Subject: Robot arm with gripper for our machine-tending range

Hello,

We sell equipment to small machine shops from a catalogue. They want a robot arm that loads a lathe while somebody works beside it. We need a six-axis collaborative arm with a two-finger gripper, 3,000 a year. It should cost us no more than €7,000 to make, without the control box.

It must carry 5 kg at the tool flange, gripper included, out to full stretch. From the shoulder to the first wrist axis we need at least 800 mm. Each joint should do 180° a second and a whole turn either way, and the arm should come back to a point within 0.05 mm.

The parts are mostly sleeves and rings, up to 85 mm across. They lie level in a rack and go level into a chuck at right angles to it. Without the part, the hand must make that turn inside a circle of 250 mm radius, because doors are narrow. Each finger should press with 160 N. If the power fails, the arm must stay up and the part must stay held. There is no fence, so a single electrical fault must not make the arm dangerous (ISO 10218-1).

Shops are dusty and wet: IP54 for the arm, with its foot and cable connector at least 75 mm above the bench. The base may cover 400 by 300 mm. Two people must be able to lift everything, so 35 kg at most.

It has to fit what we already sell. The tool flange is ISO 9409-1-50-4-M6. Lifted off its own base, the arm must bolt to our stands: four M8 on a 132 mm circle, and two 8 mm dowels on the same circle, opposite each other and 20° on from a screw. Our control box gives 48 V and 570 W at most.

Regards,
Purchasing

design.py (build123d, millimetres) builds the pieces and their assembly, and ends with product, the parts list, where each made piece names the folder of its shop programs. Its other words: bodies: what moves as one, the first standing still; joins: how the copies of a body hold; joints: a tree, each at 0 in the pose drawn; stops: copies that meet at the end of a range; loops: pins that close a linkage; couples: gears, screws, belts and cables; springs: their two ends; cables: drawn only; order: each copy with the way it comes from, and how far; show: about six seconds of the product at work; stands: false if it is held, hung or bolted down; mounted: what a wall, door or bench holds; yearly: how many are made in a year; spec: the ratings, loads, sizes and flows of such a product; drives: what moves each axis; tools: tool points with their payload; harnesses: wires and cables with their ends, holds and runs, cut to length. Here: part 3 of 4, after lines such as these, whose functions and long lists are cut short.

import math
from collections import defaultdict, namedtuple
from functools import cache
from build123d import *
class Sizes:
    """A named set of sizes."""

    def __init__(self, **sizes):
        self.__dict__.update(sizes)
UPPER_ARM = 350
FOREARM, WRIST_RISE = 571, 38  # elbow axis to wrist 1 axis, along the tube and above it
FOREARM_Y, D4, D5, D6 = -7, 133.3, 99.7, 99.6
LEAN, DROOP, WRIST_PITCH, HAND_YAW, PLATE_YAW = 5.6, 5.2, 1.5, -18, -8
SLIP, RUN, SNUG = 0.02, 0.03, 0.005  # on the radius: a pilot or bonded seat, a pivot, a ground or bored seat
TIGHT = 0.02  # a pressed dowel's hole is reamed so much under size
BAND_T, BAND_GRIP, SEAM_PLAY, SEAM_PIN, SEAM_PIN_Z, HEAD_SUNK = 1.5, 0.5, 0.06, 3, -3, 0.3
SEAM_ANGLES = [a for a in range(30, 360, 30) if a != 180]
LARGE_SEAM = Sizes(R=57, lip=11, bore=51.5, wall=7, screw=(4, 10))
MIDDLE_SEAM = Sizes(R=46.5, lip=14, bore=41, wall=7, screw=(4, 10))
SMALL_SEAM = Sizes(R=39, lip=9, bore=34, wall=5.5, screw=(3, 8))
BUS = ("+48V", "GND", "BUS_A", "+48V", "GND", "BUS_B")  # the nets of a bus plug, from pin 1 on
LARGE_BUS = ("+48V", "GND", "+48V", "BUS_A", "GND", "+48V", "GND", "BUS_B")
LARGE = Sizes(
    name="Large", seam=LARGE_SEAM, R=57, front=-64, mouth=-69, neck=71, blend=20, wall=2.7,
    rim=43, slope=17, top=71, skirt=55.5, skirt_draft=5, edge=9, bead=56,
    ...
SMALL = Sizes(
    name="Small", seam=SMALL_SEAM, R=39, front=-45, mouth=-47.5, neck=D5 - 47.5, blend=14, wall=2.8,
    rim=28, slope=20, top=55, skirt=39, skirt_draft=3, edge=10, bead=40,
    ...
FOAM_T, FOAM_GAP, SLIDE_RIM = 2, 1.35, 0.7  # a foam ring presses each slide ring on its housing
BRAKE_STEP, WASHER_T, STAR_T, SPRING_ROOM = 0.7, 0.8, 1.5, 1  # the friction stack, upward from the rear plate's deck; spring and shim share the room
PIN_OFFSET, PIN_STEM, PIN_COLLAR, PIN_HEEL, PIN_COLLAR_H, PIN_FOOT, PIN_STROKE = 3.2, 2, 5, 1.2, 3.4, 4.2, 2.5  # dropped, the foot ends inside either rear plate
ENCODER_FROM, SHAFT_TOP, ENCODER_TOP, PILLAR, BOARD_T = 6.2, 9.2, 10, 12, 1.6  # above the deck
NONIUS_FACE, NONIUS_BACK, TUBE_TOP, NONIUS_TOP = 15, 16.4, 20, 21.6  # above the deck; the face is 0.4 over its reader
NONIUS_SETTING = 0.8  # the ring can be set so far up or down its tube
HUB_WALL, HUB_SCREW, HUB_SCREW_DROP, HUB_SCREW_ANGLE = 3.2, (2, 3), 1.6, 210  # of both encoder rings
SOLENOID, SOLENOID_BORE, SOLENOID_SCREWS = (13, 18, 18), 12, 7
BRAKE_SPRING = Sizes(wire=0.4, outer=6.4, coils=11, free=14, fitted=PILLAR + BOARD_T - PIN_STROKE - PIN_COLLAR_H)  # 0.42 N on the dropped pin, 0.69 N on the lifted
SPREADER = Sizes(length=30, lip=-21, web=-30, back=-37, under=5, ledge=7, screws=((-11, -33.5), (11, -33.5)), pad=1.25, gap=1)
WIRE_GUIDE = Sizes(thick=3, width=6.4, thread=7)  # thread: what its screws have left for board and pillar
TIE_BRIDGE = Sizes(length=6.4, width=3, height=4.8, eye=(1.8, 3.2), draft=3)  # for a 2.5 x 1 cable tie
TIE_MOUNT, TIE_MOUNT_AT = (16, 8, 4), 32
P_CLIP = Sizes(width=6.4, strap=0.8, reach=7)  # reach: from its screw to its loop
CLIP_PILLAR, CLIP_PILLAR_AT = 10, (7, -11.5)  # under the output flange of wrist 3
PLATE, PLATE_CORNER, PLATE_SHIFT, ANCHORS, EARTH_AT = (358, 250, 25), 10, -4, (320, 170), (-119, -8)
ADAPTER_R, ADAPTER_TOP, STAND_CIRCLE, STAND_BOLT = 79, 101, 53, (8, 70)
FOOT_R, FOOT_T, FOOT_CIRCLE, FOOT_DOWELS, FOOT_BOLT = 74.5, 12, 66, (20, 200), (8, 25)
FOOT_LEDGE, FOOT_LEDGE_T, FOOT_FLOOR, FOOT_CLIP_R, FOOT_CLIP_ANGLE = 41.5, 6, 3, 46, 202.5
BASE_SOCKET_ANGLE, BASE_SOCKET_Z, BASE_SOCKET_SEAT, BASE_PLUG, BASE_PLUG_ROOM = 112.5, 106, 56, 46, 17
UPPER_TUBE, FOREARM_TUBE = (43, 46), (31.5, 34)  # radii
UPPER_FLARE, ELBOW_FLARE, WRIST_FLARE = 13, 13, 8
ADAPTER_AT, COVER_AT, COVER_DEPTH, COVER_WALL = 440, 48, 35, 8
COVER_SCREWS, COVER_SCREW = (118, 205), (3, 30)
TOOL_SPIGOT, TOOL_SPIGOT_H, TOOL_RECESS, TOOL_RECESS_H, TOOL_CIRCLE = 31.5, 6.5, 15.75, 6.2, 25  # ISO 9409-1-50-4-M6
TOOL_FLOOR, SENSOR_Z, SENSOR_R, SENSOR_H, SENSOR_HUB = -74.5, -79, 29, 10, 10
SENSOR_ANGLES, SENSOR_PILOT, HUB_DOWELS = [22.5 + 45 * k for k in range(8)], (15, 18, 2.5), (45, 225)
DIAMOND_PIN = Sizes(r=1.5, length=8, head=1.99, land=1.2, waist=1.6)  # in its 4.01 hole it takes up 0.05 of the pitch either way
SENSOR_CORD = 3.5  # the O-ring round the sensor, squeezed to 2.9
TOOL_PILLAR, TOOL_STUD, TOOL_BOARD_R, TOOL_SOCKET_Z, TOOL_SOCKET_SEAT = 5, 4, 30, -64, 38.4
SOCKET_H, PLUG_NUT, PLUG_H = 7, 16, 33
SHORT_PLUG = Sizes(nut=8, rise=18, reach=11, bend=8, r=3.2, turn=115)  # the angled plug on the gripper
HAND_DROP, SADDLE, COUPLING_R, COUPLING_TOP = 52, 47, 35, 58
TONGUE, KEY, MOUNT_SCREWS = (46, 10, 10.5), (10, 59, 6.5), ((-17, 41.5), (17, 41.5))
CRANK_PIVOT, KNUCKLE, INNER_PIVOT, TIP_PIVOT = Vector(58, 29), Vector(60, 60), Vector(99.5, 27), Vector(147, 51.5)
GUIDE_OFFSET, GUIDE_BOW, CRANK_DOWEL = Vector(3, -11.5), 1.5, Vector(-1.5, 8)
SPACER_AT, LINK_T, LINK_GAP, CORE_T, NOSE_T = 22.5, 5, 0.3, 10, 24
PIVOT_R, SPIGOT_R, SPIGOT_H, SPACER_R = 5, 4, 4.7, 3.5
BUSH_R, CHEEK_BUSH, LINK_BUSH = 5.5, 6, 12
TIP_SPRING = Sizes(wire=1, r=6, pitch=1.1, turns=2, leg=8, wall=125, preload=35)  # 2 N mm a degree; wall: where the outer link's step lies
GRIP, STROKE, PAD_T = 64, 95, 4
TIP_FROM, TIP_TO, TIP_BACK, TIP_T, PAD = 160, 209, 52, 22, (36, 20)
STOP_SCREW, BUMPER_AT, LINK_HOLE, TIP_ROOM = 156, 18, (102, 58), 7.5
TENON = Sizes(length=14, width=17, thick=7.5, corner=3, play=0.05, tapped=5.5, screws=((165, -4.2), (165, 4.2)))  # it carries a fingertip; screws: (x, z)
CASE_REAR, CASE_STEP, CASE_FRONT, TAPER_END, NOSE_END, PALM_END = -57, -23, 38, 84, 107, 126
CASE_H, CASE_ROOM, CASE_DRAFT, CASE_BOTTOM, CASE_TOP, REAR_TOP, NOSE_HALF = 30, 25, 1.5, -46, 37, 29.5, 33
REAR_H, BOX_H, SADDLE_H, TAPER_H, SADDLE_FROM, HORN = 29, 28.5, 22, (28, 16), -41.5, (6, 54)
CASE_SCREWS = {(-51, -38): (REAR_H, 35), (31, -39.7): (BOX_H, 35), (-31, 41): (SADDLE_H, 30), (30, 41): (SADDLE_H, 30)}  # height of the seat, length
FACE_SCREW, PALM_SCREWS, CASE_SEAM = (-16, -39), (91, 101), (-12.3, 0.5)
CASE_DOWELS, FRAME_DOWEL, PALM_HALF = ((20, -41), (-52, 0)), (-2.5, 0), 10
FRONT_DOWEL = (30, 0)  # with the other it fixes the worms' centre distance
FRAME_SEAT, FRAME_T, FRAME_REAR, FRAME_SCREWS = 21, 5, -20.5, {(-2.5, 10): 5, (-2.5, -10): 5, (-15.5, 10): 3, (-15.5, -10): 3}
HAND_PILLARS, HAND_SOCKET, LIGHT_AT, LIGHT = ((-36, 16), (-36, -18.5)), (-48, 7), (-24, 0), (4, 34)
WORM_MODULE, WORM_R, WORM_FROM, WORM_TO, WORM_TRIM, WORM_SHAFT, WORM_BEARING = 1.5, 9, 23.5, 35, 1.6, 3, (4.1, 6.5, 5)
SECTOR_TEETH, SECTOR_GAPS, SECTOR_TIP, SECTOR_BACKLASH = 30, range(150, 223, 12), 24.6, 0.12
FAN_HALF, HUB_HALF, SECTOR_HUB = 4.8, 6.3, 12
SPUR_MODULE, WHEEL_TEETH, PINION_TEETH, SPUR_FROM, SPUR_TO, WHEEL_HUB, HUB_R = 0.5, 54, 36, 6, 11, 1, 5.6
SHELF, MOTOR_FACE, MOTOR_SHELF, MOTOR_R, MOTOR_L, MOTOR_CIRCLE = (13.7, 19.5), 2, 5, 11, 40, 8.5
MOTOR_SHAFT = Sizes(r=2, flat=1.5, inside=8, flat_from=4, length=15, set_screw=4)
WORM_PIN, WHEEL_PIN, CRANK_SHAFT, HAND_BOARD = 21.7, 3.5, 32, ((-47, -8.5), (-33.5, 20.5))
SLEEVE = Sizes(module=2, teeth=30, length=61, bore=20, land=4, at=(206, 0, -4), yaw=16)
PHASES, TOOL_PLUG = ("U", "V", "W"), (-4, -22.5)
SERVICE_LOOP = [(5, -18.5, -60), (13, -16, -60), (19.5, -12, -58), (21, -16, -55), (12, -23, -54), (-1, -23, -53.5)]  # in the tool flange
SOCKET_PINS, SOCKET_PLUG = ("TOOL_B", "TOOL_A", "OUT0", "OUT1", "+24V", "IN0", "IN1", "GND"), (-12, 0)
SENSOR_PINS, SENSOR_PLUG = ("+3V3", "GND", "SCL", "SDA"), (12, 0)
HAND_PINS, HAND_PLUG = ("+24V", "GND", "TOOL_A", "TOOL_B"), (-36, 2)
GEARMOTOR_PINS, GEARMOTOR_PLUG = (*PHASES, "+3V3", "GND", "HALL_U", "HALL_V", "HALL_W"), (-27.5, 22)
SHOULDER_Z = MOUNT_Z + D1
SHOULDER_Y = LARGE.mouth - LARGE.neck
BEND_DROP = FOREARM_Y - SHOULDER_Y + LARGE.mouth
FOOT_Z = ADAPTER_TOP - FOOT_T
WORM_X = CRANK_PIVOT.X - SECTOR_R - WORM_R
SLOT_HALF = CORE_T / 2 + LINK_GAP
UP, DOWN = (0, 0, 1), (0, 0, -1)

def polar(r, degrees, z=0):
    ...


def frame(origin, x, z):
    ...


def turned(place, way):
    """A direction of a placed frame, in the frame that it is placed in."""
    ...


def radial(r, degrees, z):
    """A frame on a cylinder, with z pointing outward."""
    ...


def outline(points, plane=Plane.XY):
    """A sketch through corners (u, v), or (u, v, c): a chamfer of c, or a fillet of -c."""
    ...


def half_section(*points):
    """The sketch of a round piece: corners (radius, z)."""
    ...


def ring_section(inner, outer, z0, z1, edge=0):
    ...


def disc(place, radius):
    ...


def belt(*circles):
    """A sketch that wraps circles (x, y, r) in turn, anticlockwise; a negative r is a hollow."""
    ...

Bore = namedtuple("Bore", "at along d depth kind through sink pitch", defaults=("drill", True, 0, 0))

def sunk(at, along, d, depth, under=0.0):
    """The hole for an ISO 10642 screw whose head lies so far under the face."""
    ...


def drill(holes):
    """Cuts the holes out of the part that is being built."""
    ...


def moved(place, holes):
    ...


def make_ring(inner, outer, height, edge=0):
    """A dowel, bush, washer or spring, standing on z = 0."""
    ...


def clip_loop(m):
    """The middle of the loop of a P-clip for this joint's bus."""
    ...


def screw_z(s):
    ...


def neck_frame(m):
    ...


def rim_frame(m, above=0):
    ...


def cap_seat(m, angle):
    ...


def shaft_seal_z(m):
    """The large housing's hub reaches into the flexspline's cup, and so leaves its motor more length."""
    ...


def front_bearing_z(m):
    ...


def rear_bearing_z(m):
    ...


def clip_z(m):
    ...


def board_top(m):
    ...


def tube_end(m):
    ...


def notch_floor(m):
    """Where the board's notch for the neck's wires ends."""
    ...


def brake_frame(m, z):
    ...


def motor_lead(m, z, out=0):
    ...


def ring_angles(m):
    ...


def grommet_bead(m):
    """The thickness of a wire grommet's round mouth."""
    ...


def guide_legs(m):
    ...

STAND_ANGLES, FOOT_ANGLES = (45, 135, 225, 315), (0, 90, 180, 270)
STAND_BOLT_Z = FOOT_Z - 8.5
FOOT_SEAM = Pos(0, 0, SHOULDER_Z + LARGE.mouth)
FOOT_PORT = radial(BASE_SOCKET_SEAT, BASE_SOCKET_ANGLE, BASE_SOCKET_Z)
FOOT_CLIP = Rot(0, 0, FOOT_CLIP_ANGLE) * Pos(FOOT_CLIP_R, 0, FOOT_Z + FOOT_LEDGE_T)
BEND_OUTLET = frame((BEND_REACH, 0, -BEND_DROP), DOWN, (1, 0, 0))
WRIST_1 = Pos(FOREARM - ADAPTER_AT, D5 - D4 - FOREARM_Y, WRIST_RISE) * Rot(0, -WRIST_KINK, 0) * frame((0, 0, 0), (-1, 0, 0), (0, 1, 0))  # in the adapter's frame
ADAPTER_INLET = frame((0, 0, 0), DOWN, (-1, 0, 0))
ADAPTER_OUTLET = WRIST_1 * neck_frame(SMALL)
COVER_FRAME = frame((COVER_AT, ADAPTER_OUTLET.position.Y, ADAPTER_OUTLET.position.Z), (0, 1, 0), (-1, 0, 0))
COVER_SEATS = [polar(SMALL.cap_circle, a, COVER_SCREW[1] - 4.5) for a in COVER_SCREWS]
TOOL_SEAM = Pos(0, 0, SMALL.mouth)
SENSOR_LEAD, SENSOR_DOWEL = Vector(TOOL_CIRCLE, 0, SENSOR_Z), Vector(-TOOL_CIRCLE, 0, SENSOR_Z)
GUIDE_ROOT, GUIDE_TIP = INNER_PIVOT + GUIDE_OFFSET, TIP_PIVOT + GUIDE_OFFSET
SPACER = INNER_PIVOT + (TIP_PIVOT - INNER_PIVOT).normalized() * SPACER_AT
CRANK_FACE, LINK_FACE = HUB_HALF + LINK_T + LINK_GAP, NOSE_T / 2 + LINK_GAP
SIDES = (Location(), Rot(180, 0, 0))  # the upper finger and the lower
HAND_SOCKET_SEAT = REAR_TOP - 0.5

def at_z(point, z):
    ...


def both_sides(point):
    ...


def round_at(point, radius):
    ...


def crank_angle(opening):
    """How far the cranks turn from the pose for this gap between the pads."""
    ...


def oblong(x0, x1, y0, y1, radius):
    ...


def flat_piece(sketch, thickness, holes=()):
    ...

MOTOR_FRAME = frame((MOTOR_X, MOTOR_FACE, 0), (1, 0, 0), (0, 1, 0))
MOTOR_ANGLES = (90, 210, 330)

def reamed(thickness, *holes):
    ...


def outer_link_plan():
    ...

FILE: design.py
def bumper_frame():
    """On the outer link's straight back, near the fingertip."""
    back = max(outer_link_plan().edges().filter_by(GeomType.LINE), key=lambda e: e.length)
    along = back.tangent_at(0)
    return frame(back.position_at(0) + along * BUMPER_AT + (0, 0, CORE_T / 2), along, along.cross(Vector(UP)))


def outer_link():
    bumper = moved(bumper_frame(), [Bore((0, 0, 0), DOWN, 4, 6, "tap", False)])
    return outer_link_plan(), CORE_T, reamed(CORE_T, (KNUCKLE, 2 * BUSH_R), (TIP_PIVOT, 2 * BUSH_R)) + bumper + [Bore(at_z(LINK_HOLE, CORE_T), DOWN, 2, CORE_T)]


SPRING_WALL = Pos(TIP_PIVOT) * Rot(0, 0, TIP_SPRING.wall) * Pos(TIP_ROOM, 0, CHEEK_BUSH)


@cache
def make_outer_link():
    """Its tip is stepped down for the fingertip's spring"""
    bar = flat_piece(*outer_link())
    with BuildPart() as link:
        add(bar)
        with Locations(SPRING_WALL):
            Box(20, 70, CORE_T, align=(Align.MAX, Align.CENTER, Align.MIN), mode=Mode.SUBTRACT)
    return link.part


def tip_spring_angles():
    """Where the coil begins, so that its leg's end lies on the floor of the carrier's slot, and how far it is wound."""
    s = TIP_SPRING
    lean = math.degrees(math.asin((TIP_ROOM - s.wire / 2) / math.hypot(s.r, s.leg)) - math.atan2(s.r, s.leg))
    return lean, 360 * s.turns + s.wall - 2 * lean


@cache
def make_tip_spring():
    """It presses the fingertip the way the work does, and so takes up the play of the guide's four pivots"""
    s, (start, wound) = TIP_SPRING, tip_spring_angles()
    with BuildPart() as spring:
        with BuildLine() as path:
            coil = Rot(0, 0, start) * Helix(s.pitch, s.pitch * wound / 360, s.r, mode=Mode.PRIVATE)
            leg = Line(coil @ 0 - coil % 0 * s.leg, coil @ 0)
            add(coil)
            Line(coil @ 1, coil @ 1 + coil % 1 * s.leg)
        sweep(disc(Plane(leg @ 0, z_dir=leg % 0).location, s.wire / 2), path.wire())
    return spring.part


def inner_link():
    plan = belt(round_at(INNER_PIVOT, 8.5), round_at(SPACER, 9.5), round_at(TIP_PIVOT, 7), round_at(INNER_PIVOT + Vector(5, 8), 10))
    return plan, LINK_T, reamed(LINK_T, (INNER_PIVOT, 2 * SPIGOT_R), (TIP_PIVOT, 2 * SPIGOT_R)) + [Bore(at_z(SPACER, LINK_T), DOWN, 4.2, LINK_T)]


def guide_link():
    """It forms a parallelogram with the inner links, and is bowed to lie between them"""
    bow = Vector(UP).cross((GUIDE_TIP - GUIDE_ROOT).normalized()) * GUIDE_BOW
    with BuildSketch() as plan:
        SlotArc(Edge.make_three_point_arc(GUIDE_ROOT, (GUIDE_ROOT + GUIDE_TIP) / 2 + bow, GUIDE_TIP), 6.4)
    return plan.sketch, CORE_T, reamed(CORE_T, (GUIDE_ROOT, 3 + 2 * RUN), (GUIDE_TIP, 3 + 2 * RUN))  # the hard coat halves this play


CARRIER_INSIDE, CARRIER_SLOT, CHEEK_T = GRIP / 2 + PAD_T + 0.5, TIP_PIVOT.X + TIP_ROOM, NOSE_T / 2 - SLOT_HALF


def tenon_section(thickness, play=0):
    """Across the finger, on a piece of this thickness. With play: the fingertip's mortise, which is open at the back."""
    half, low, high, corner = TENON.width / 2 + play, TIP_BACK - TENON.thick, TIP_BACK + TENON.thick * (play > 0), play - TENON.corner
    return outline([(low, -half, corner), (high, -half), (high, half), (low, half, corner)], Plane((TIP_FROM, 0, thickness / 2), (0, 1, 0), (1, 0, 0)))


def carrier():
    end = TIP_FROM + TENON.length - 0.5
    plan = belt(round_at(TIP_PIVOT, 7), round_at(GUIDE_TIP, GUIDE_TIP.Y - CARRIER_INSIDE), (end, CARRIER_INSIDE + 0.5, 0.5),
                (end, TIP_BACK + 0.1, 0.5), (TIP_FROM - 3.3, TIP_BACK + 3.8, -3.2))
    holes = reamed(NOSE_T, (TIP_PIVOT, 2 * BUSH_R), (GUIDE_TIP, 3 - TIGHT)) + [sunk((x, TIP_BACK, NOSE_T / 2 + z), (0, -1, 0), 3, TENON.thick) for x, z in TENON.screws]
    return plan, NOSE_T, holes + [Bore((STOP_SCREW, CARRIER_INSIDE, NOSE_T - CHEEK_T / 2), (0, 1, 0), 2, 5, "tap", False)]


@cache
def make_carrier():
    """The grip presses the fingertip against its tenon, and the two screws are reached from the finger's back."""
    plan, thickness, holes = carrier()
    with BuildPart() as fork:
        extrude(plan, amount=thickness, dir=UP)
        split(bisect_by=Plane.YZ.offset(TIP_FROM), keep=Keep.BOTTOM)
        extrude(tenon_section(thickness), amount=TENON.length)
        with Locations((CARRIER_SLOT, TIP_PIVOT.Y, NOSE_T / 2)):
            Box(20, 40, 2 * SLOT_HALF, align=(Align.MAX, Align.CENTER, Align.CENTER), mode=Mode.SUBTRACT)
        drill(holes)
    return fork.part


def fingertip():
    inside = GRIP / 2 + PAD_T
    plan = outline([(TIP_FROM, inside), (TIP_TO, inside, -0.5), (TIP_TO, inside + 8, -2), (TIP_TO - 9, inside + 9, -5), (TIP_TO - 17, TIP_BACK, -4), (TIP_FROM, TIP_BACK)])
    return plan, TIP_T, [Bore((x, TIP_BACK - TENON.thick, TIP_T / 2 + z), (0, -1, 0), 3, TENON.tapped, "tap", False) for x, z in TENON.screws]


@cache
def make_fingertip():
    bar = flat_piece(*fingertip())
    with BuildPart() as tip:
        add(bar)
        extrude(tenon_section(TIP_T, TENON.play), amount=TENON.length + LINK_GAP, mode=Mode.SUBTRACT)
    return tip.part


def work_stop():
    """The work's back stop. The two lie side by side when the fingers shut."""
    back, face = GRIP / 2, GRIP / 2 - 3.6
    plan = outline([(140, face, -1), (168, face, -1), (168, back, -1), (TIP_FROM, back, -2.1), (TIP_FROM, CARRIER_INSIDE), (GUIDE_TIP.X, CARRIER_INSIDE),
                    (GUIDE_TIP.X, back, -2.1), (140, back, -1)])
    return plan, CHEEK_T, [sunk((STOP_SCREW, face, CHEEK_T / 2), (0, 1, 0), 2, CARRIER_INSIDE - face)]


def palm():
    """Drawn from above; its tang spaces the cheeks of the case."""
    root, head, half = PALM_SCREWS[0] - 5, NOSE_END + 3, NOSE_T / 2 - 1
    side = [(root, SLOT_HALF, -1), (head, SLOT_HALF, -2.7), (head, half, -0.5), (PALM_END, half, -2)]
    plan = outline([(x, -y, r) for x, y, r in side] + side[::-1])
    return plan, 2 * PALM_HALF, [Bore((x, SLOT_HALF, PALM_HALF), (0, -1, 0), 3, 2 * SLOT_HALF, "tap") for x in PALM_SCREWS]


@cache
def make_link(kind):
    """A flat piece of the fingers: its outline, thickness and holes."""
    return flat_piece(*kind())


@cache
def make_pad():
    return flat_piece(outline(oblong(0, PAD[0], -PAD[1] / 2, PAD[1] / 2, 2)), PAD_T)


def pin_holes(half, thread):
    if half < 11:
        return [Bore((0, 0, half), DOWN, thread, 2 * half, "tap")]
    return [Bore((0, 0, side * half), (0, 0, -side), thread, 9.5 if thread == 5 else 6.5, "tap", False) for side in (1, -1)]


@cache
def make_pivot_pin(half):
    """A journal between two spigots, onto whose shoulders the links are screwed. It keeps its play once the bush has closed in its seat."""
    end = [(PIVOT_R - TIGHT - RUN / 2, half, 0.1), (SPIGOT_R - 0.01, half), (SPIGOT_R - 0.01, half + SPIGOT_H, 0.3), (0, half + SPIGOT_H)]
    with BuildPart() as pin:
        revolve(half_section(*[(r, -z, *c) for r, z, *c in end[::-1]], *end), Axis.Z)
        drill(pin_holes(half + SPIGOT_H, 5))
    return pin.part


def make_pivot_bush(length):
    return make_ring(PIVOT_R, BUSH_R + TIGHT, length, 0.1)


@cache
def make_link_spacer():
    with BuildPart() as spacer:
        revolve(ring_section(0, SPACER_R, -LINK_FACE, LINK_FACE, 0.2), Axis.Z)
        drill(pin_holes(LINK_FACE, 4))
    return spacer.part


@cache
def make_hand_board():
    (x0, x1), (y0, y1) = HAND_BOARD
    return flat_piece(outline(oblong(x0, x1, -y1, -y0, 2)), BOARD_T, [Bore((x, -y, 0), UP, 3.2, BOARD_T) for x, y in HAND_PILLARS])


@cache
def make_tool_board():
    with BuildSketch() as plan:
        Circle(TOOL_BOARD_R)
        SlotCenterPoint((TOOL_BOARD_R, 0), (TOOL_CIRCLE, 0), 9, mode=Mode.SUBTRACT)
    return flat_piece(plan.sketch, BOARD_T, [Bore(polar(TOOL_CIRCLE, a), UP, 3.2, BOARD_T) for a in STAND_ANGLES])


@cache
def make_sleeve():
    """The workpiece."""
    s = SLEEVE
    tip, half = s.module * (s.teeth / 2 + 1), s.length / 2
    end = [(tip, half - s.land, 1), (tip - 4, half - s.land), (tip - 4, half, 1), (s.bore, half, 1)]
    with BuildPart() as sleeve:
        revolve(half_section(*[(r, -z, *c) for r, z, *c in end[::-1]], *end), Axis.Z)
        with PolarLocations(tip, s.teeth, 180 / s.teeth):
            Box(5, 2.6, s.length, mode=Mode.SUBTRACT)
    return sleeve.part


# ================================================================ where the links stand
STAND = Rot(0, 0, PLATE_YAW)
ARM = Pos(0, 0, SHOULDER_Z) * Rot(0, LEAN, 0)
FORE = ARM * Pos(0, FOREARM_Y, UPPER_ARM) * Rot(0, DROOP - LEAN, 0)
BEND = FORE * frame((0, -BEND_DROP, 0), (1, 0, 0), (0, -1, 0))
ADAPTER = FORE * Pos(ADAPTER_AT, 0, 0)
WRIST = FORE * Pos(FOREARM, -D4 - FOREARM_Y, WRIST_RISE) * Rot(0, WRIST_PITCH - DROOP, 0)
J1 = frame((0, 0, SHOULDER_Z), (0, -1, 0), UP)
J2 = ARM * frame((0, SHOULDER_Y, 0), UP, (0, -1, 0))
J3 = ARM * frame((0, SHOULDER_Y, UPPER_ARM), DOWN, (0, -1, 0))
J4 = ADAPTER * WRIST_1
J5 = WRIST * frame((0, 0, 0), (0, 1, 0), (-1, 0, 0))
J6 = WRIST * frame((D5, 0, 0), (-1, 0, 0), UP)
TOOL = WRIST * Pos(D5, 0, 0) * Rot(0, 0, HAND_YAW)
COUPLING = TOOL * Pos(0, 0, -D6 - HAND_DROP)
HAND = COUPLING * Rot(90, 0, 0)
BASE_PORT = STAND * FOOT_PORT
TOOL_PORT = TOOL * radial(TOOL_SOCKET_SEAT, 180, TOOL_SOCKET_Z)
HAND_PORT = HAND * frame((HAND_SOCKET[0], HAND_SOCKET_SEAT, HAND_SOCKET[1]), (1, 0, 0), (0, 1, 0))
OVER = Rot(180, 0, 0)

# ================================================================ copies, bodies, joins and the order of assembly
places, bodies = defaultdict(list), defaultdict(list, base=[])
joins, joints, couples, loops, stops, springs, drives, order = [], [], [], [], [], [], [], []


def point(place, *at):
    return [round(v, 3) for v in (place * Pos(*at or (0, 0, 0))).position]


def way_of(place, way=UP):
    return [round(v, 6) for v in turned(place, way)]


def copy(piece, body, place):
    places[piece].append(place)
    bodies[body].append(f"{piece}-{len(places[piece])}")
    return bodies[body][-1]


def fit(steps, piece, body, *spots, way=UP, travel=40, to=(), by="press"):
    """Adds copies of a piece, each coming from its own direction way, and joins them to the copies in to."""
    names = [copy(piece, body, place) for place in spots]
    ways = defaultdict(list)
    for name, place in zip(names, spots):
        ways[tuple(way_of(place, way))].append(name)
        joins.extend([name, other, by] for other in ([to] if isinstance(to, str) else to))
    for direction, some in ways.items():
        steps.append({"put": some, "from": list(direction), "travel": travel} if steps else {"put": some})
    return names[0] if len(names) == 1 else names


def mount(steps, name, group, place, way=UP, travel=60, **more):
    """Adds what has been built aside."""
    steps += [{"group": name, "steps": group}, {"put": [f"@{name}"], "from": way_of(place, way), "travel": travel, **more}]


def hinge(name, on, moves, place, way=UP, **more):
    joints.append({"name": name, "type": "hinge", "on": on, "moves": moves, "at": point(place), "axis": way_of(place, way), **more})


def screw_name(head, d, length):
    return f"{head} screw M{d}x{length}"


def seam_pin(steps, s, seam, body, spigot):
    fit(steps, "Dowel 3x8", body, seam * radial(s.R - BAND_T - 8.5, 0, SEAM_PIN_Z), travel=15, to=spigot)


def close_seam(s, seam, body, band, steps=order):
    fit(steps, screw_name("Sunk", *s.screw), body, *[seam * radial(s.R - BAND_T - HEAD_SUNK, a, screw_z(s)) for a in SEAM_ANGLES], travel=12)
    steps.append({"put": [copy(band, body, seam)], "in_place": "opened"})  # it waits on the limb, and is stretched into its seat


def tie_mount(steps, body, wall, place):
    """Sticks a saddle into a bore, at a frame whose z points outward and whose x lies along the wires."""
    return Sizes(name=fit(steps, "Tie mount", body, place * OVER, travel=20, to=wall, by="glue"), place=place * OVER)


def p_clip(steps, m, body, place):
    clip = fit(steps, f"{m.name} P-clip", body, place, travel=20)
    screw = fit(steps, "Cap screw M3x6", body, place * Pos(0, 0, 2 * P_CLIP.strap))
    return Sizes(last=screw, hold={"by": clip, "at": point(place, clip_loop(m)), "along": way_of(place, (0, 1, 0))})


def encoder_ring(steps, piece, body, deck, shaft, end):
    fit(steps, piece, body, deck)
    fit(steps, screw_name("Set", *HUB_SCREW), body, deck * radial(shaft + HUB_SCREW[1], HUB_SCREW_ANGLE, end - HUB_SCREW_DROP), travel=15)


def joint_module(name, m, place, seam, case, output):
    """Builds one joint aside. Its housing belongs to the body case, and its output flange to the body output."""
    steps, size, rotor, pin = [], m.name, f"{name} rotor", f"{name} brake pin"
    at, out, deep = lambda z: place * Pos(0, 0, z), seam * Pos(0, 0, -m.mouth), m.top - m.front
    housing = fit(steps, f"{size} housing", case, place)
    stator = fit(steps, f"{size} stator", case, place, travel=deep, to=housing)  # shrunk into the heated housing

    spindle = []
    shaft = fit(spindle, f"{size} motor shaft", rotor, place)
    seat = at(m.deck + SHAFT_TOP - m.tube_bearing[2])
    rings = [copy(f"{size} tube bearing inner ring", output, seat), copy(f"{size} tube bearing outer ring", rotor, seat)]
    spindle.append({"put": rings, "from": way_of(place), "travel": 40})
    joins.append([rings[1], shaft, "press"])  # while the bare shaft stands on the anvil
    magnets = fit(spindle, f"{size} rotor", rotor, place, travel=60, to=shaft)
    for z, way in ((front_bearing_z(m), DOWN), (rear_bearing_z(m), UP)):
        rings = [copy(f"{size} bearing inner ring", rotor, at(z)), copy(f"{size} bearing outer ring", case, at(z))]
        spindle.append({"put": rings, "from": way_of(place, way), "travel": 60})
        joins.append([rings[0], shaft, "press"])
    mount(steps, f"{name} spindle", spindle, place, travel=deep)
    fit(steps, f"{size} preload spring", case, at(rear_bearing_z(m) + m.bearing[2]), travel=60)
    plate = fit(steps, f"{size} rear plate", case, place, travel=60)
    fit(steps, "Pillar 12", case, *[place * Pos(polar(m.post_circle, a, m.deck)) for a in m.posts], travel=60)

    fit(steps, f"{size} shaft seal", case, at(shaft_seal_z(m)), way=DOWN, travel=60, to=housing)
    gear = [copy(f"{size} {part}", body, spot) for part, body, spot in (
        ("wave generator", rotor, place), ("flexspline", case, place), ("outer race", case, place), ("inner race", output, out), ("circular spline", output, out))]
    steps.append({"put": gear, "from": way_of(place, DOWN), "travel": 60})
    joins.append([gear[0], shaft, "press"])  # with a hollow mandrel under the rim of the shaft's rear end
    fit(steps, screw_name("Gear", *m.gear_screw), case, *[place * Pos(polar(m.gear_circle, a, m.race_front)) * OVER for a in m.gear_angles], travel=60)

    hub = []
    flange = fit(hub, f"{size} output flange", output, out)
    fit(hub, f"{size} nose seal", output, out * Pos(0, 0, m.gear_face - 0.6) * OVER, way=DOWN, to=flange)
    tube = fit(hub, f"{size} cable tube", output, out, travel=deep, to=flange, by="glue")
    fit(hub, f"{size} wire grommet", output, out * Pos(0, 0, tube_end(m)), way=DOWN, to=tube)
    fit(hub, f"{size} tube liner", output, out * Pos(0, 0, tube_end(m)), travel=deep)
    seam_pin(hub, m.seam, seam, output, flange)
    fit(hub, f"{size} foam ring", output, seam * Pos(0, 0, (FOAM_GAP - FOAM_T) / 2), travel=deep)
    fit(hub, f"{size} slide ring", output, seam, travel=deep)
    mount(steps, f"{name} output", hub, place, DOWN, deep)
    fit(steps, screw_name("Gear", *m.ring_screw), output, *[out * Pos(polar(m.ring_circle, a, m.gear_face - m.flange_web)) * OVER for a in ring_angles(m)])

    low = m.deck + BRAKE_STEP
    washer = fit(steps, f"{size} friction plate", rotor, at(low))
    star = fit(steps, f"{size} star wheel", f"{name} star wheel", at(low + WASHER_T))
    fit(steps, f"{size} friction plate", rotor, at(low + WASHER_T + STAR_T))
    fit(steps, f"{size} brake disc spring", rotor, at(clip_z(m) - SPRING_ROOM))
    fit(steps, f"{size} brake shim", rotor, at(clip_z(m) - SPRING_ROOM + m.disc_spring.fitted))
    fit(steps, f"{size} circlip", rotor, at(clip_z(m)), to=shaft, by="snap")
    encoder_ring(steps, f"{size} motor encoder ring", rotor, at(m.deck), m.shaft_end - SLIP, SHAFT_TOP)
    if m is LARGE:
        spreader = fit(steps, "Heat spreader", case, at(m.deck))
        fit(steps, "Button screw M3x12", case, *[at(m.deck) * Pos(*p, SPREADER.ledge) for p in SPREADER.screws])
        fit(steps, "Gap pad", case, at(m.deck + PILLAR - SPREADER.gap), to=spreader, by="glue")
    catch = place * brake_frame(m, m.deck + PIN_STROKE)
    brake_pin = fit(steps, "Brake pin", pin, catch)
    spring = fit(steps, "Brake spring", case, catch * Pos(0, 0, PIN_COLLAR_H))

    stack, top = [], board_top(m)
    board = fit(stack, f"{size} drive board", case, at(top - BOARD_T))
    solenoid = fit(stack, "Brake solenoid", case, place * brake_frame(m, top))
    fit(stack, "Cap screw M2x5", case, *[place * brake_frame(m, top - BOARD_T) * Pos(0, y, 0) * OVER for y in (-SOLENOID_SCREWS, SOLENOID_SCREWS)])
    mount(steps, f"{name} board", stack, place)
    fit(steps, "Cap screw M3x6", case, *[place * Pos(polar(m.post_circle, a, top)) for a in m.posts[1:-1]])
    encoder_ring(steps, f"{size} output encoder ring", output, at(m.deck), m.tube_bearing[0] - SNUG, TUBE_TOP - NONIUS_SETTING)
    guide = fit(steps, f"{size} wire guide", case, at(top))
    screws = fit(steps, screw_name("Cap", 3, m.guide + WIRE_GUIDE.thread), case, *[at(top + m.guide) * Pos(leg) for leg in guide_legs(m)])

    carried = case not in [j["moves"] for j in joints]  # the housing rides on its own output
    hinge(name, *((output, case) if carried else (case, output)), place, range=[-360, 360])
    hinge(rotor, case, rotor, place)
    hinge(f"{name} brake slip", rotor, f"{name} star wheel", at(low + WASHER_T), holds_by=[washer, star])
    couples.append({"follows": rotor, "drive": name, "ratio": -101 if carried else 101, "between": [gear[0], gear[1 if carried else 4]], "unit": True})
    drives.append({"joint": name, "by": [stator, magnets], "rated": m.rated, "peak": m.peak, "speed": 180, "brake": True})
    # The solenoid holds the pin up, and the spring drops it without power
    joints.append({"name": f"{name} brake", "type": "slide", "on": case, "moves": pin, "at": point(catch), "axis": way_of(place, DOWN), "range": [0, PIN_STROKE], "holds_by": "load"})
    stops.extend([{"joint": f"{name} brake", "at": 0, "between": [brake_pin, solenoid]}, {"joint": f"{name} brake", "at": PIN_STROKE, "between": [brake_pin, plate]}])
    springs.append({"copy": spring, "from": [pin, point(catch, 0, 0, PIN_COLLAR_H)], "to": [case, point(catch, 0, 0, PIN_COLLAR_H + BRAKE_SPRING.fitted)]})
    return Sizes(name=name, m=m, place=place, case=case, steps=steps, board=board, stator=stator, guide=guide, last=screws[-1])


def tube_link(body, tube, bore, ends):
    """A tube with a flange TIG welded into each end and dressed flush; ends: (flange, seam, frame, flare).
    Both spigots, shoulders and rings of holes are cut afterwards, with the link in one fixture."""
    steps = []
    middle = fit(steps, tube, body, ends[0][2] * Pos(0, 0, ends[0][3]))
    flanges = [fit(steps, flange, body, seam, way=DOWN, to=middle, by="weld") for flange, _, seam, _ in ends]
    for flange, (_, s, seam, _) in zip(flanges, ends):
        seam_pin(steps, s, seam, body, flange)
    return Sizes(steps=steps, mounts=[tie_mount(steps, body, middle, seam * radial(bore, 0, TIE_MOUNT_AT)) for _, _, seam, _ in ends])


def plug_in(size, body, port, socket, nut):
    pair = [copy(f"{size} plug nut", body, port * Pos(0, 0, SOCKET_H)), copy(f"{size} plug boot", body, port * Pos(0, 0, SOCKET_H + nut))]
    order.append({"put": pair, "from": way_of(port), "travel": 10})
    joins.append([pair[0], socket, "press"])  # pushed in, and locked by its threaded coupling nut


# Stand and foot.
fit(order, "Floor plate", "base", STAND)
fit(order, "Bottom disc", "base", STAND)
fit(order, "Pedestal", "base", STAND)
fit(order, "Base adapter", "base", STAND)
fit(order, screw_name("Stand", *STAND_BOLT), "base", *[STAND * Pos(polar(STAND_CIRCLE, a, STAND_BOLT_Z)) for a in STAND_ANGLES], travel=100)
fit(order, "Dowel 8x14", "base", *[STAND * Pos(polar(FOOT_CIRCLE, a, FOOT_Z - 8)) for a in FOOT_DOWELS], to="Base adapter-1")
fit(order, "Foot", "base", STAND)
fit(order, "Base socket", "base", BASE_PORT)
foot_clip = p_clip(order, LARGE, "base", STAND * FOOT_CLIP)
fit(order, screw_name("Cap", *FOOT_BOLT), "base", *[STAND * Pos(polar(FOOT_CIRCLE, a, ADAPTER_TOP)) for a in FOOT_ANGLES], travel=60)
fit(order, "Button screw M4x8", "base", STAND * Pos(*EARTH_AT, PLATE[2] + 0.8))

# The arm, from the foot outward.
base = joint_module("base", LARGE, J1, STAND * FOOT_SEAM, "shoulder", "base")
mount(order, "base joint", base.steps, J1)
close_seam(LARGE_SEAM, STAND * FOOT_SEAM, "base", "Large joint band")

shoulder = joint_module("shoulder", LARGE, J2, J1 * neck_frame(LARGE), "upper arm", "shoulder")
mount(order, "shoulder joint", shoulder.steps, J2)
close_seam(LARGE_SEAM, J1 * neck_frame(LARGE), "shoulder", "Large joint band")

upper_tube = tube_link("upper arm", "Upper tube", UPPER_TUBE[0], [("Upper tube flange", LARGE_SEAM, j * neck_frame(LARGE), UPPER_FLARE) for j in (J2, J3)])
mount(order, "upper tube", upper_tube.steps, ARM)
close_seam(LARGE_SEAM, J2 * neck_frame(LARGE), "upper arm", "Large tube band")
elbow = joint_module("elbow", LARGE, J3, BEND, "upper arm", "forearm")
mount(order, "elbow joint", elbow.steps, ARM)
close_seam(LARGE_SEAM, J3 * neck_frame(LARGE), "upper arm", "Large tube band")

forearm_tube = tube_link("forearm", "Forearm tube", FOREARM_TUBE[0], [("Forearm elbow flange", MIDDLE_SEAM, BEND * BEND_OUTLET, ELBOW_FLARE),
                                                                      ("Forearm wrist flange", SMALL_SEAM, ADAPTER * ADAPTER_INLET, WRIST_FLARE)])
fit(forearm_tube.steps, "Elbow bend", "forearm", BEND, way=(-1, 0, 0))
close_seam(MIDDLE_SEAM, BEND * BEND_OUTLET, "forearm", "Middle tube band", forearm_tube.steps)
mount(order, "forearm tube", forearm_tube.steps, BEND, DOWN)
close_seam(LARGE_SEAM, BEND, "forearm", "Large joint band")
seam_pin(order, SMALL_SEAM, ADAPTER * ADAPTER_OUTLET, "forearm", fit(order, "Wrist adapter", "forearm", ADAPTER, way=(1, 0, 0)))
close_seam(SMALL_SEAM, ADAPTER * ADAPTER_INLET, "forearm", "Small tube band")

wrist_1 = joint_module("wrist 1", SMALL, J4, J5 * neck_frame(SMALL), "forearm", "wrist 1")
mount(order, "wrist 1 joint", wrist_1.steps, J4, (-1, 0, 0))
close_seam(SMALL_SEAM, J4 * neck_frame(SMALL), "forearm", "Grey band")
wrist_2 = joint_module("wrist 2", SMALL, J5, J6 * neck_frame(SMALL), "wrist 1", "wrist 2")
mount(order, "wrist 2 joint", wrist_2.steps, J4, DOWN)
close_seam(SMALL_SEAM, J5 * neck_frame(SMALL), "wrist 1", "Small joint band")
wrist_3 = joint_module("wrist 3", SMALL, J6, TOOL * TOOL_SEAM, "wrist 2", "tool")
CLIP_SEAT = TOOL * Pos(*CLIP_PILLAR_AT, SMALL.gear_face - SMALL.flange_web) * OVER
fit(wrist_3.steps, "Pillar 10", "tool", CLIP_SEAT)
tool_clip = p_clip(wrist_3.steps, SMALL, "tool", CLIP_SEAT * Pos(0, 0, CLIP_PILLAR))
mount(order, "wrist 3 joint", wrist_3.steps, J5, DOWN)
close_seam(SMALL_SEAM, J6 * neck_frame(SMALL), "wrist 2", "Small joint band")
MODULES = (base, shoulder, elbow, wrist_1, wrist_2, wrist_3)


def tool_flange():
    steps, board = [], TOOL_FLOOR + TOOL_PILLAR
    housing = fit(steps, "Tool housing", "tool", TOOL)
    fit(steps, "Dowel 3x8", "tool", TOOL * Pos(SENSOR_DOWEL - (0, 0, 4)), way=DOWN, to=housing)
    fit(steps, "Force sensor", "tool", TOOL, way=DOWN)
    fit(steps, "Flange screw M3x10", "tool", *[TOOL * Pos(polar(TOOL_CIRCLE, a, TOOL_FLOOR)) for a in SENSOR_ANGLES])
    fit(steps, "Pillar 5", "tool", *[TOOL * Pos(polar(TOOL_CIRCLE, a, TOOL_FLOOR)) for a in STAND_ANGLES])
    fit(steps, "Tool board", "tool", TOOL * Pos(0, 0, board))
    fit(steps, "Cap screw M3x5", "tool", *[TOOL * Pos(polar(TOOL_CIRCLE, a, board + BOARD_T)) for a in STAND_ANGLES])
    fit(steps, "M8 socket", "tool", TOOL_PORT)
    fit(steps, "Sensor O-ring", "tool", TOOL * Pos(0, 0, SENSOR_Z - 2 - SENSOR_CORD / 2), way=DOWN, to=housing)
    face = []
    plate = fit(face, "Tool plate", "tool", TOOL)
    for piece, angle in zip(("Dowel 4x8", "Diamond pin"), HUB_DOWELS):
        fit(face, piece, "tool", TOOL * Rot(0, 0, angle) * Pos(SENSOR_HUB, 0, SENSOR_Z - SENSOR_H - DIAMOND_PIN.length / 2), to=plate)
    mount(steps, "tool face", face, TOOL, DOWN)
    fit(steps, "Sunk screw M4x10", "tool", *[TOOL * Pos(polar(SENSOR_HUB, a, TOOL_RECESS_H - D6)) * OVER for a in FOOT_ANGLES])
    mount(order, "tool flange", steps, TOOL, DOWN)
    close_seam(SMALL_SEAM, TOOL * TOOL_SEAM, "tool", "Small joint band")


def close_cap(joint):
    m, count = joint.m, 4 if joint is elbow else 3
    fit(order, f"{m.name} cap gasket", joint.case, joint.place * rim_frame(m), way=turned(Rot(0, m.slope, 0), UP), travel=50)
    fit(order, "Elbow cap" if joint is elbow else f"{m.name} cap", joint.case, joint.place, travel=50)
    for angle, length in list(m.cap_screws.items())[:count]:
        fit(order, screw_name("Cap", 3, length), joint.case, joint.place * Pos(cap_seat(m, angle)), travel=50)


def worm_drive():
    """The gripper's motor, spur pair and worm shaft on their frame."""
    steps, axis = [], frame((WORM_X, 0, 0), (1, 0, 0), (0, 1, 0))
    cross = lambda place, z: place * Pos(0, -5, z) * Rot(-90, 0, 0)
    bracket = fit(steps, "Drive frame", "tool", HAND)
    spindle = HAND * MOTOR_FRAME * Rot(0, 0, 180 / PINION_TEETH)
    pinion = spindle * Pos(0, 0, SPUR_FROM + SPUR_TO - MOTOR_FACE) * OVER
    steps.append({"put": [copy("Gripper motor", "tool", HAND * MOTOR_FRAME), copy("Gripper motor shaft", "pinion", spindle)], "from": way_of(spindle, DOWN), "travel": 40})
    fit(steps, "Sunk screw M2x6", "tool", *[HAND * MOTOR_FRAME * Pos(polar(MOTOR_CIRCLE, a, MOTOR_SHELF - MOTOR_FACE)) for a in MOTOR_ANGLES])
    fit(steps, "Pinion", "pinion", pinion, way=DOWN)
    fit(steps, "Set screw M3x3", "pinion", pinion * radial(MOTOR_SHAFT.flat + 3, -90, WHEEL_PIN), travel=15)
    for side in SIDES:
        seat = HAND * side * axis * Pos(0, 0, SHELF[1] - WORM_BEARING[2])
        rings = [copy("Worm bearing inner ring", "worm shaft", seat), copy("Worm bearing outer ring", "tool", seat)]
        steps.append({"put": rings, "from": way_of(seat), "travel": 20})
        joins.append([rings[1], bracket, "press"])
    wheel = fit(steps, "Spur wheel", "worm shaft", HAND * axis, way=(1, 0, 0))
    shaft = fit(steps, "Worm shaft", "worm shaft", HAND * axis, travel=70)
    fit(steps, "Spring pin", "worm shaft", cross(HAND * axis, WHEEL_PIN), to=(wheel, shaft))
    for side, hand in zip(SIDES, ("Right", "Left")):
        fit(steps, "Worm shim", "worm shaft", HAND * side * axis * Pos(0, 0, SHELF[1]))
        worm = fit(steps, f"{hand} worm", "worm shaft", HAND * side * axis)
        fit(steps, "Spring pin", "worm shaft", cross(HAND * axis, WORM_PIN if hand == "Right" else -WORM_PIN), to=(worm, shaft))
    return steps


def crank_set(finger, hand, side):
    steps, body = [], f"{finger} crank"
    sector = fit(steps, f"{hand} sector", body, side * Pos(CRANK_PIVOT))
    steps.append({"put": [copy("Sector boot", "tool", side)], "in_place": "opened"})  # stretched over the hub
    pins = [fit(steps, "Dowel 6x32", body, side * Pos(at_z(CRANK_PIVOT, -CRANK_SHAFT / 2)), to=sector),
            fit(steps, "Dowel 3x20", body, side * Pos(at_z(CRANK_PIVOT + CRANK_DOWEL, -10)), to=sector)]
    fit(steps, "Crank", body, side * Pos(0, 0, -HUB_HALF - LINK_T), way=DOWN, to=pins)
    fit(steps, "Knuckle pin", body, side * Pos(KNUCKLE))
    bushed, outer, link = [], f"{finger} outer link", side * Pos(0, 0, -CORE_T / 2)
    bar = fit(bushed, "Outer link", outer, link)
    fit(bushed, "Link bush", outer, side * Pos(at_z(KNUCKLE, -LINK_BUSH / 2)), to=bar)
    fit(bushed, "Cheek bush", outer, link * Pos(TIP_PIVOT), to=bar)
    fit(bushed, "Button screw M4x5", outer, link * bumper_frame())
    mount(steps, outer, bushed, link)
    fit(steps, "Crank", body, side * Pos(0, 0, HUB_HALF), to=pins)
    fit(steps, "Button screw M5x8", body, *[side * Pos(KNUCKLE) * end * Pos(0, 0, HUB_HALF + LINK_T) for end in SIDES])
    return steps


def finger_links(finger, side):
    tip, link, steps = f"{finger} fingertip", f"{finger} inner link", []
    fork = fit(steps, "Tip carrier", tip, side * Pos(0, 0, -NOSE_T / 2))
    fit(steps, "Cheek bush", tip, *[side * Pos(TIP_PIVOT) * end * Pos(0, 0, NOSE_T / 2 - CHEEK_BUSH) for end in SIDES], to=fork)
    end = fit(steps, "Fingertip", tip, side * Pos(0, 0, -TIP_T / 2), way=(1, 0, 0))
    fit(steps, "Sunk screw M3x12", tip, *[side * Pos(x, TIP_BACK, z) * Rot(-90, 0, 0) for x, z in TENON.screws])
    fit(steps, "Finger pad", tip, side * Pos(TIP_TO - 1 - PAD[0], GRIP / 2 + PAD_T, 0) * Rot(90, 0, 0), to=end, by="glue")
    fit(steps, "Work stop", tip, side * Pos(0, 0, SLOT_HALF), way=(0, -1, 0))
    fit(steps, "Sunk screw M2x12", tip, side * Pos(0, 0, SLOT_HALF) * Pos(work_stop()[2][0].at) * Rot(90, 0, 0))
    coil, (start, wound) = side * Pos(at_z(TIP_PIVOT, CHEEK_BUSH - CORE_T / 2 + 0.9)), tip_spring_angles()
    ends = [point(coil * Rot(0, 0, start + turn), TIP_SPRING.r, way * TIP_SPRING.leg, TIP_SPRING.pitch * turn / 360) for turn, way in ((0, -1), (wound, 1))]
    springs.append({"copy": fit(order, "Tip spring", tip, coil, travel=10), "from": [tip, ends[0]], "to": [f"{finger} outer link", ends[1]]})
    mount(order, tip, steps, side, (1, 0, 0))
    fit(order, "Dowel 3x24", tip, side * Pos(at_z(GUIDE_TIP, -NOSE_T / 2)), to=fork)
    fit(order, "Pivot pin", link, side * Pos(INNER_PIVOT), side * Pos(TIP_PIVOT))
    fit(order, "Inner link", link, side * Pos(0, 0, -LINK_FACE - LINK_T), way=DOWN)
    fit(order, "Link spacer", link, side * Pos(SPACER))
    fit(order, "Inner link", link, side * Pos(0, 0, LINK_FACE))
    for screw, spots in (("Button screw M5x8", (INNER_PIVOT, TIP_PIVOT)), ("Button screw M4x10", (SPACER,))):
        fit(order, screw, link, *[side * Pos(p) * end * Pos(0, 0, LINK_FACE + LINK_T) for p in spots for end in SIDES])
    hinge(f"{finger} knuckle", f"{finger} crank", f"{finger} outer link", side * Pos(KNUCKLE))
    hinge(link, "tool", link, side * Pos(INNER_PIVOT))
    hinge(tip, link, tip, side * Pos(TIP_PIVOT))
    hinge(f"{finger} guide link", "tool", f"{finger} guide link", side * Pos(GUIDE_ROOT))
    loops.extend([{"between": [f"{finger} outer link", link], "at": point(side, TIP_PIVOT), "axis": way_of(side)},
                  {"between": [f"{finger} guide link", tip], "at": point(side, GUIDE_TIP), "axis": way_of(side)}])


def gripper():
    steps, fingers = [], [(finger, hand, HAND * side) for finger, hand, side in zip(("upper", "lower"), ("Right", "Left"), SIDES)]
    on = lambda p, z: HAND * Pos(at_z(p, z))
    case = fit(steps, "Gripper body", "tool", HAND)
    fit(steps, "Light guide", "tool", HAND * Pos(0, 0, CASE_ROOM), to=case, by="glue")
    fit(steps, "Crank bush", "tool", *[on(p, CRANK_FACE) for p in both_sides(CRANK_PIVOT)], way=DOWN, to=case)
    fit(steps, "Cheek bush", "tool", *[on(p, NOSE_T / 2 - CHEEK_BUSH) for p in both_sides(INNER_PIVOT)], to=case)
    fit(steps, "Dowel 3x8", "tool", *[on(p, -3) for p in CASE_DOWELS], way=DOWN, to=case)
    fit(steps, "Dowel 3x14", "tool", on(FRAME_DOWEL, CASE_H - 14), to=case)
    fit(steps, "Dowel 3x8", "tool", on(FRONT_DOWEL, FRAME_SEAT - 3), way=DOWN, to=case)
    fit(steps, "Dowel 3x18", "tool", *[on(p, -9) for p in both_sides(GUIDE_ROOT)], way=DOWN, to=case)
    gearing = worm_drive()
    for finger, hand, side in fingers:  # throated wheels go into mesh sideways, in a nest that holds them until they are in the body
        mount(gearing, f"{finger} crank", crank_set(finger, hand, side), HAND, (1, 0, 0))
    mount(steps, "worm drive", gearing, HAND, DOWN)
    for spot, d in FRAME_SCREWS.items():
        fit(steps, screw_name("Button", d, 14), "tool", on(spot, CASE_H))
    fit(steps, "Spacer 12", "tool", *[on(p, CASE_ROOM - PILLAR) for p in HAND_PILLARS], way=DOWN)
    fit(steps, "Button screw M3x8", "tool", *[on(p, REAR_H) for p in HAND_PILLARS])
    fit(steps, "Gripper board", "tool", HAND * Pos(0, 0, CASE_ROOM - PILLAR) * OVER)
    fit(steps, "Cap screw M3x6", "tool", *[on(p, CASE_ROOM - PILLAR - BOARD_T) * OVER for p in HAND_PILLARS])
    fit(steps, "M8 socket", "tool", HAND_PORT)
    for finger, _, side in fingers:
        fit(steps, "Guide link", f"{finger} guide link", side * Pos(0, 0, -CORE_T / 2), way=turned(side.inverse() * HAND, DOWN))
    lid = []
    cover = fit(lid, "Gripper cover", "tool", HAND)
    fit(lid, "Crank bush", "tool", *[on(p, -CRANK_FACE) * OVER for p in both_sides(CRANK_PIVOT)], way=DOWN, to=cover)
    fit(lid, "Cheek bush", "tool", *[on(p, CHEEK_BUSH - NOSE_T / 2) * OVER for p in both_sides(INNER_PIVOT)], to=cover)
    fit(lid, "Palm", "tool", HAND * Pos(0, -PALM_HALF, 0) * Rot(-90, 0, 0), way=(0, -1, 0))
    fit(lid, "Sunk screw M3x12", "tool", *[on((x, 0), -NOSE_T / 2) * OVER for x in PALM_SCREWS])
    mount(steps, "gripper cover", lid, HAND, DOWN)
    fit(steps, "Button screw M3x35", "tool", on(FACE_SCREW, BOX_H))
    for spot, (height, length) in CASE_SCREWS.items():
        fit(steps, screw_name("Button", 3, length), "tool", on(spot, -height) * OVER)

    coupling = []
    fit(coupling, "Dowel 6x12", "tool", COUPLING * Pos(0, TOOL_CIRCLE, HAND_DROP - 6), to=fit(coupling, "Gripper coupling", "tool", COUPLING))
    mount(order, "coupling", coupling, TOOL, DOWN)
    fit(order, "Sunk screw M6x14", "tool", *[COUPLING * Pos(polar(TOOL_CIRCLE, a, SADDLE + 0.1)) * OVER for a in STAND_ANGLES])
    mount(order, "gripper", steps, TOOL, DOWN)
    fit(order, "Flange screw M4x20", "tool", *[on(p, -TONGUE[1] / 2) * OVER for p in MOUNT_SCREWS], travel=50)

    hinge("grip", "tool", "upper crank", HAND * Pos(CRANK_PIVOT), range=[round(crank_angle(0.2), 1), round(crank_angle(STROKE), 1)])
    hinge("lower crank", "tool", "lower crank", HAND * OVER * Pos(CRANK_PIVOT))
    hinge("worm shaft", "tool", "worm shaft", HAND * Pos(WORM_X, 0, 0), (0, 1, 0))
    hinge("pinion", "tool", "pinion", HAND * MOTOR_FRAME)
    couples.extend([{"follows": "worm shaft", "drive": "grip", "ratio": SECTOR_TEETH, "between": ["Right worm-1", "Right sector-1"]},
                    {"follows": "lower crank", "drive": "worm shaft", "ratio": 1 / SECTOR_TEETH, "between": ["Left sector-1", "Left worm-1"]},
                    {"follows": "pinion", "drive": "worm shaft", "ratio": -WHEEL_TEETH / PINION_TEETH, "between": ["Pinion-1", "Spur wheel-1"]}])
    # 0.4 N m rated and 0.8 peak at the gearmotor, 45:1 at 40%, for both cranks together. It grips at the peak and the worms lock:
    # 67 N a pad when nearly shut, 138 N at 64 mm, and 160 N, to which the current is limited, from 75 mm on. Smaller work gets deeper fingertips.
    drives.append({"joint": "grip", "by": ["Gripper motor-1", "Gripper motor shaft-1"], "rated": 7, "peak": 14, "speed": 40})
    for finger, _, side in fingers:
        finger_links(finger, side)


tool_flange()
for module in MODULES:
    close_cap(module)
fit(order, "Adapter cover", "forearm", ADAPTER * COVER_FRAME, way=(-1, 0, 0))
fit(order, screw_name("Cap", *COVER_SCREW), "forearm", *[ADAPTER * COVER_FRAME * Pos(seat) for seat in COVER_SEATS])
gripper()
plug_in("M8", "tool", TOOL_PORT, "M8 socket-1", PLUG_NUT)
plug_in("Short M8", "tool", HAND_PORT * Rot(0, 0, SHORT_PLUG.turn), "M8 socket-2", SHORT_PLUG.nut)
plug_in("Base", "base", BASE_PORT, "Base socket-1", PLUG_NUT)
WORK = HAND * Pos(SLEEVE.at) * Rot(0, SLEEVE.yaw, 0) * frame((0, 0, 0), (0, 1, 0), (1, 0, 0))
fit(order, "Splined sleeve", "work", WORK, travel=60)
# The pads hold the sleeve by friction, and it is free once they open
joints.append({"name": "work", "type": "slide", "on": "tool", "moves": "work", "at": point(WORK), "axis": way_of(WORK), "range": [0, 60], "loose": True})


# ================================================================ wiring
harnesses = []
DIN_47100 = ("white", "brown", "green", "yellow", "grey", "pink", "blue", "red")
TOOL_SUPPLY = {"+24V": 1.5, "GND": 1.5}  # amps
GEARMOTOR_COLOURS = ("red", "black", "white", "orange", "blue", "yellow", "brown", "grey")


def tie(on, place, *at, along=UP):
    return {"tie": on, "at": point(place, *at), "along": way_of(place, along)}


def mount_tie(saddle, m):
    return tie(saddle.name, saddle.place, 0, 0, TIE_MOUNT[2] + m.bundle, along=(1, 0, 0))


def board_end(joint, ref, plug, x, loop, way):
    """A bus harness's end in a joint: its plug, a loop of this length to the tie on the wire guide at x, and its way on from there."""
    m, top = joint.m, board_top(joint.m)
    eye = top + m.guide + TIE_BRIDGE.eye[1] / 2
    return Sizes(end={"board": joint.board, "ref": ref, "keyed": "by their reach"}, loop=[loop, point(joint.place, (plug[0] + x) / 2, plug[1] / 2, eye + 6)],
                 tie=tie(joint.guide, joint.place, x, 0, eye), way=[point(joint.place, *p) for p in way])


def shaft_end(joint, wrists=False):
    """Down the cable tube. The elbow's tube passes the wrists' plug; the other harnesses get their housing after threading."""
    m = joint.m
    ref, plug, x = ("J5", m.wrist_plug, m.bundle - SMALL.bundle) if wrists else ("J2", m.shaft_plug, 0)
    side = board_end(joint, ref, plug, x, m.loops[0], [(0, 0, m.deck), (0, 0, tube_end(m) - grommet_bead(m))])
    side.end["fitted_in_place"] = not wrists
    return side


def neck_end(joint):
    """Down through the window, which passes the plug, into the neck."""
    m, can = joint.m, joint.m.stator[1]
    return board_end(joint, "J1", m.neck_plug, notch_floor(m) + m.bundle + 1.3, m.loops[1], [(can + 3, 0, board_top(m) - 2), (can + 8.5, 0, 0.7 * m.deck), (m.R + 1, 0, 1)])


def leads(on, place, nets, radius):
    """The wires with which a socket, sensor or motor comes: they leave along z, on a circle."""
    pins = {str(k + 1): point(place, polar(radius, 360 * k / len(nets))) for k in range(len(nets))}
    return {"on": on, "by": "lead", "at": point(place), "out": way_of(place), "pins": pins}


def harness(name, after, start, end, length, way, wires, holds=None, **run):
    """One run between two ends; wires: (net, size and colour, amps), pin to like pin."""
    harnesses.append({"name": name, "after": after, "ends": {"a": start, "b": end}, "holds": holds or {}, "runs": [{"via": ["a", length, *way, "b"], **run}],
                      "wires": [[net, f"a.{k}", f"b.{k}", wire, amps] for k, (net, wire, amps) in enumerate(wires, 1)]})


def bus(name, after, m, a, b, length, between=(), holds=None, supply=BUS[0]):
    """Held near both ends; length is the free length from the first hold on. Each pole has several fine-stranded PTFE wires, which lie loose side by side;
    only the data pair is twisted, at a 25 lay. Even if the stretch on a joint's axis took the whole turn, it would twist by 2670 degrees a metre
    in a large joint (135 long; AWG22 bears 2990) and by 3600 in a small one (100 long; AWG26 bears 3950)."""
    power, data = (m.gauge, m.bus_amps / m.bus.count("GND")), ("AWG26", 0.05)
    kinds = {"+48V": (supply, "red", *power), "GND": ("GND", "black", *power), "BUS_A": ("BUS_A", "white", *data), "BUS_B": ("BUS_B", "blue", *data)}
    wires = [(net, f"{gauge} PTFE flex {colour}", amps) for net, colour, gauge, amps in map(kinds.get, m.bus)]
    way = [*a.loop[1:], "first hold", length, *a.way, *between, *b.way[::-1], "last hold", *b.loop]
    harness(name, after, a.end, b.end, a.loop[0], way, wires, {"first hold": a.tie, "last hold": b.tie} | (holds or {}))
    if holds:  # between a link's two mounts the wires lie still, in a braid
        via = harnesses[-1]["runs"][0]["via"]
        rear, front = map(via.index, holds)
        harnesses[-1]["runs"] = [via[:rear + 1], {"via": via[rear:front + 1], "cover": "braid"}, via[front:]]


def later(side, step):
    """This end is tied and plugged once its seam is shut."""
    side.end["after"] = side.tie["after"] = step
    return side

def motor_leads(joint, length):
    m, over = joint.m, board_top(joint.m) + joint.m.plug_h
    start = {"on": joint.stator, "by": "lead", "at": point(joint.place, motor_lead(m, m.stack[1] + m.winding)), "out": way_of(joint.place),
             "row": way_of(joint.place, polar(1, 90 - m.brake_angle))}
    way = [motor_lead(m, m.deck + 2, 3.5), motor_lead(m, board_top(m) - 1, 5), motor_lead(m, over - 2, 4), (motor_lead(m, over + 7, 3) + (*m.motor_plug, over + 7)) / 2]
    harness(f"{joint.name} motor", joint.last, start, {"board": joint.board, "ref": "J3", "fitted_in_place": True}, length, [point(joint.place, p) for p in way],
            [(net, f"{m.motor_gauge} silicone {colour}", m.motor_amps) for net, colour in zip(PHASES, ("red", "white", "black"))], dressed=True)


def fine_wires(nets, gauge, amps, colours=("red", "black", "white", "blue")):
    """One colour for each pin; amps: of those that carry power."""
    return [(net, f"{gauge} silicone {colour}", amps.get(net, 0.05)) for net, colour in zip(nets, colours)]


for module in MODULES:
    motor_leads(module, 85 if module.m is LARGE else 62)
# The base socket has three leads on each power pole. Its shell and FE pin earth the cable's screen on the foot.
inlet = Sizes(end=leads("Base socket-1", BASE_PORT * Pos(0, 0, -9) * OVER, LARGE_BUS, 2), tie=foot_clip.hold,
              loop=[72, point(STAND, polar(34, BASE_SOCKET_ANGLE + 35, BASE_SOCKET_Z - 2))],
              way=[point(STAND, polar(r, FOOT_CLIP_ANGLE + turn, z)) for r, turn, z in ((33, 30, FOOT_Z + 9), (14, 45, FOOT_Z + 9), (0, 0, BASE_SOCKET_Z + 4))])
# The last loop is long enough to be plugged, straight down, with the tool flange held 55 off its seat.
outlet = Sizes(end={"board": "Tool board-1", "ref": "J1"}, tie=tool_clip.hold, loop=[66, *[point(TOOL, *p) for p in SERVICE_LOOP]], way=[])
bus("base bus", foot_clip.last, LARGE, inlet, later(shaft_end(base), "Large joint band-1"), 205)
bus("shoulder bus", shoulder.last, LARGE, later(neck_end(base), "Large joint band-2"), shaft_end(shoulder), 207)
bus("upper arm bus", upper_tube.mounts[1].name, LARGE, later(neck_end(shoulder), "Large tube band-1"), later(neck_end(elbow), "Large tube band-2"), 122,
    ["lower", 148, "upper", 122], {end: mount_tie(saddle, LARGE) for end, saddle in zip(("lower", "upper"), upper_tube.mounts)})
bus("forearm bus", forearm_tube.mounts[1].name, SMALL, later(shaft_end(elbow, wrists=True), "Large joint band-3"), later(neck_end(wrist_1), "Grey band-1"), 300,
    [point(BEND, 20, 0, 15 - BEND_DROP), point(BEND * BEND_OUTLET, 15, 0, 0), "rear", 286, "front", 195, point(ADAPTER, 20, 0, -10), point(ADAPTER * ADAPTER_OUTLET)],
    {end: mount_tie(saddle, SMALL) for end, saddle in zip(("rear", "front"), forearm_tube.mounts)}, "WRIST48>+48V")
bus("wrist 1 bus", wrist_1.last, SMALL, shaft_end(wrist_1), later(neck_end(wrist_2), "Small joint band-1"), 154)
bus("wrist 2 bus", wrist_2.last, SMALL, shaft_end(wrist_2), later(neck_end(wrist_3), "Small joint band-2"), 154)
bus("wrist 3 bus", tool_clip.last, Sizes(bus=BUS, gauge=SMALL.gauge, bus_amps=1), shaft_end(wrist_3), outlet, 115)

over = TOOL_FLOOR + TOOL_PILLAR + 16
harness("tool socket", "M8 socket-1", leads("M8 socket-1", TOOL_PORT * Pos(0, 0, -4.5) * OVER, SOCKET_PINS, 2), {"board": "Tool board-1", "ref": "J2", "fitted_in_place": True}, 32,
        [point(TOOL, -25, 0, TOOL_SOCKET_Z + 2), point(TOOL, SOCKET_PLUG[0] - 5, 0, over)], fine_wires(SOCKET_PINS, "AWG26", TOOL_SUPPLY, DIN_47100))
harness("force sensor", "M8 socket-1", leads("Force sensor-1", TOOL * Pos(SENSOR_LEAD), SENSOR_PINS, 1), {"board": "Tool board-1", "ref": "J3"}, 40,
        [point(TOOL, TOOL_CIRCLE, 0, over - 10), point(TOOL, SENSOR_PLUG[0] + 6, 0, over)], fine_wires(SENSOR_PINS, "AWG28", {}))
floor = CASE_ROOM - PILLAR - 18
# The gripper's socket has four leads, from its poles 5, 8, 2 and 1.
harness("gripper socket", "M8 socket-2", leads("M8 socket-2", HAND_PORT * Pos(0, 0, -4.5) * OVER, HAND_PINS, 1.5), {"board": "Gripper board-1", "ref": "J1", "fitted_in_place": True}, 42,
        [point(HAND, HAND_SOCKET[0], 12, 3), point(HAND, HAND_PLUG[0] - 5, 1, floor)], fine_wires(HAND_PINS, "AWG26", TOOL_SUPPLY))
harness("gripper motor", "M8 socket-2", leads("Gripper motor-1", HAND * MOTOR_FRAME * radial(MOTOR_R, 180, 5 - MOTOR_L), GEARMOTOR_PINS, 1.3), {"board": "Gripper board-1", "ref": "J2"}, 38,
        [point(HAND, GEARMOTOR_PLUG[0] + 7, -GEARMOTOR_PLUG[1] - 4, floor)], fine_wires(GEARMOTOR_PINS, "AWG28", dict.fromkeys(PHASES, 0.75), GEARMOTOR_COLOURS))


def plug_end(socket, plug, kind, tail):
    return {"on": socket, "drawn": plug, "by": kind, "at": point(tail), "out": way_of(tail)}


def curve(count, *points):
    """Points at even steps along a smooth way, without its ends."""
    way = Edge.make_spline([Vector(p) for p in points])
    return [point(Location(), way @ (k / count)) for k in range(1, count)]
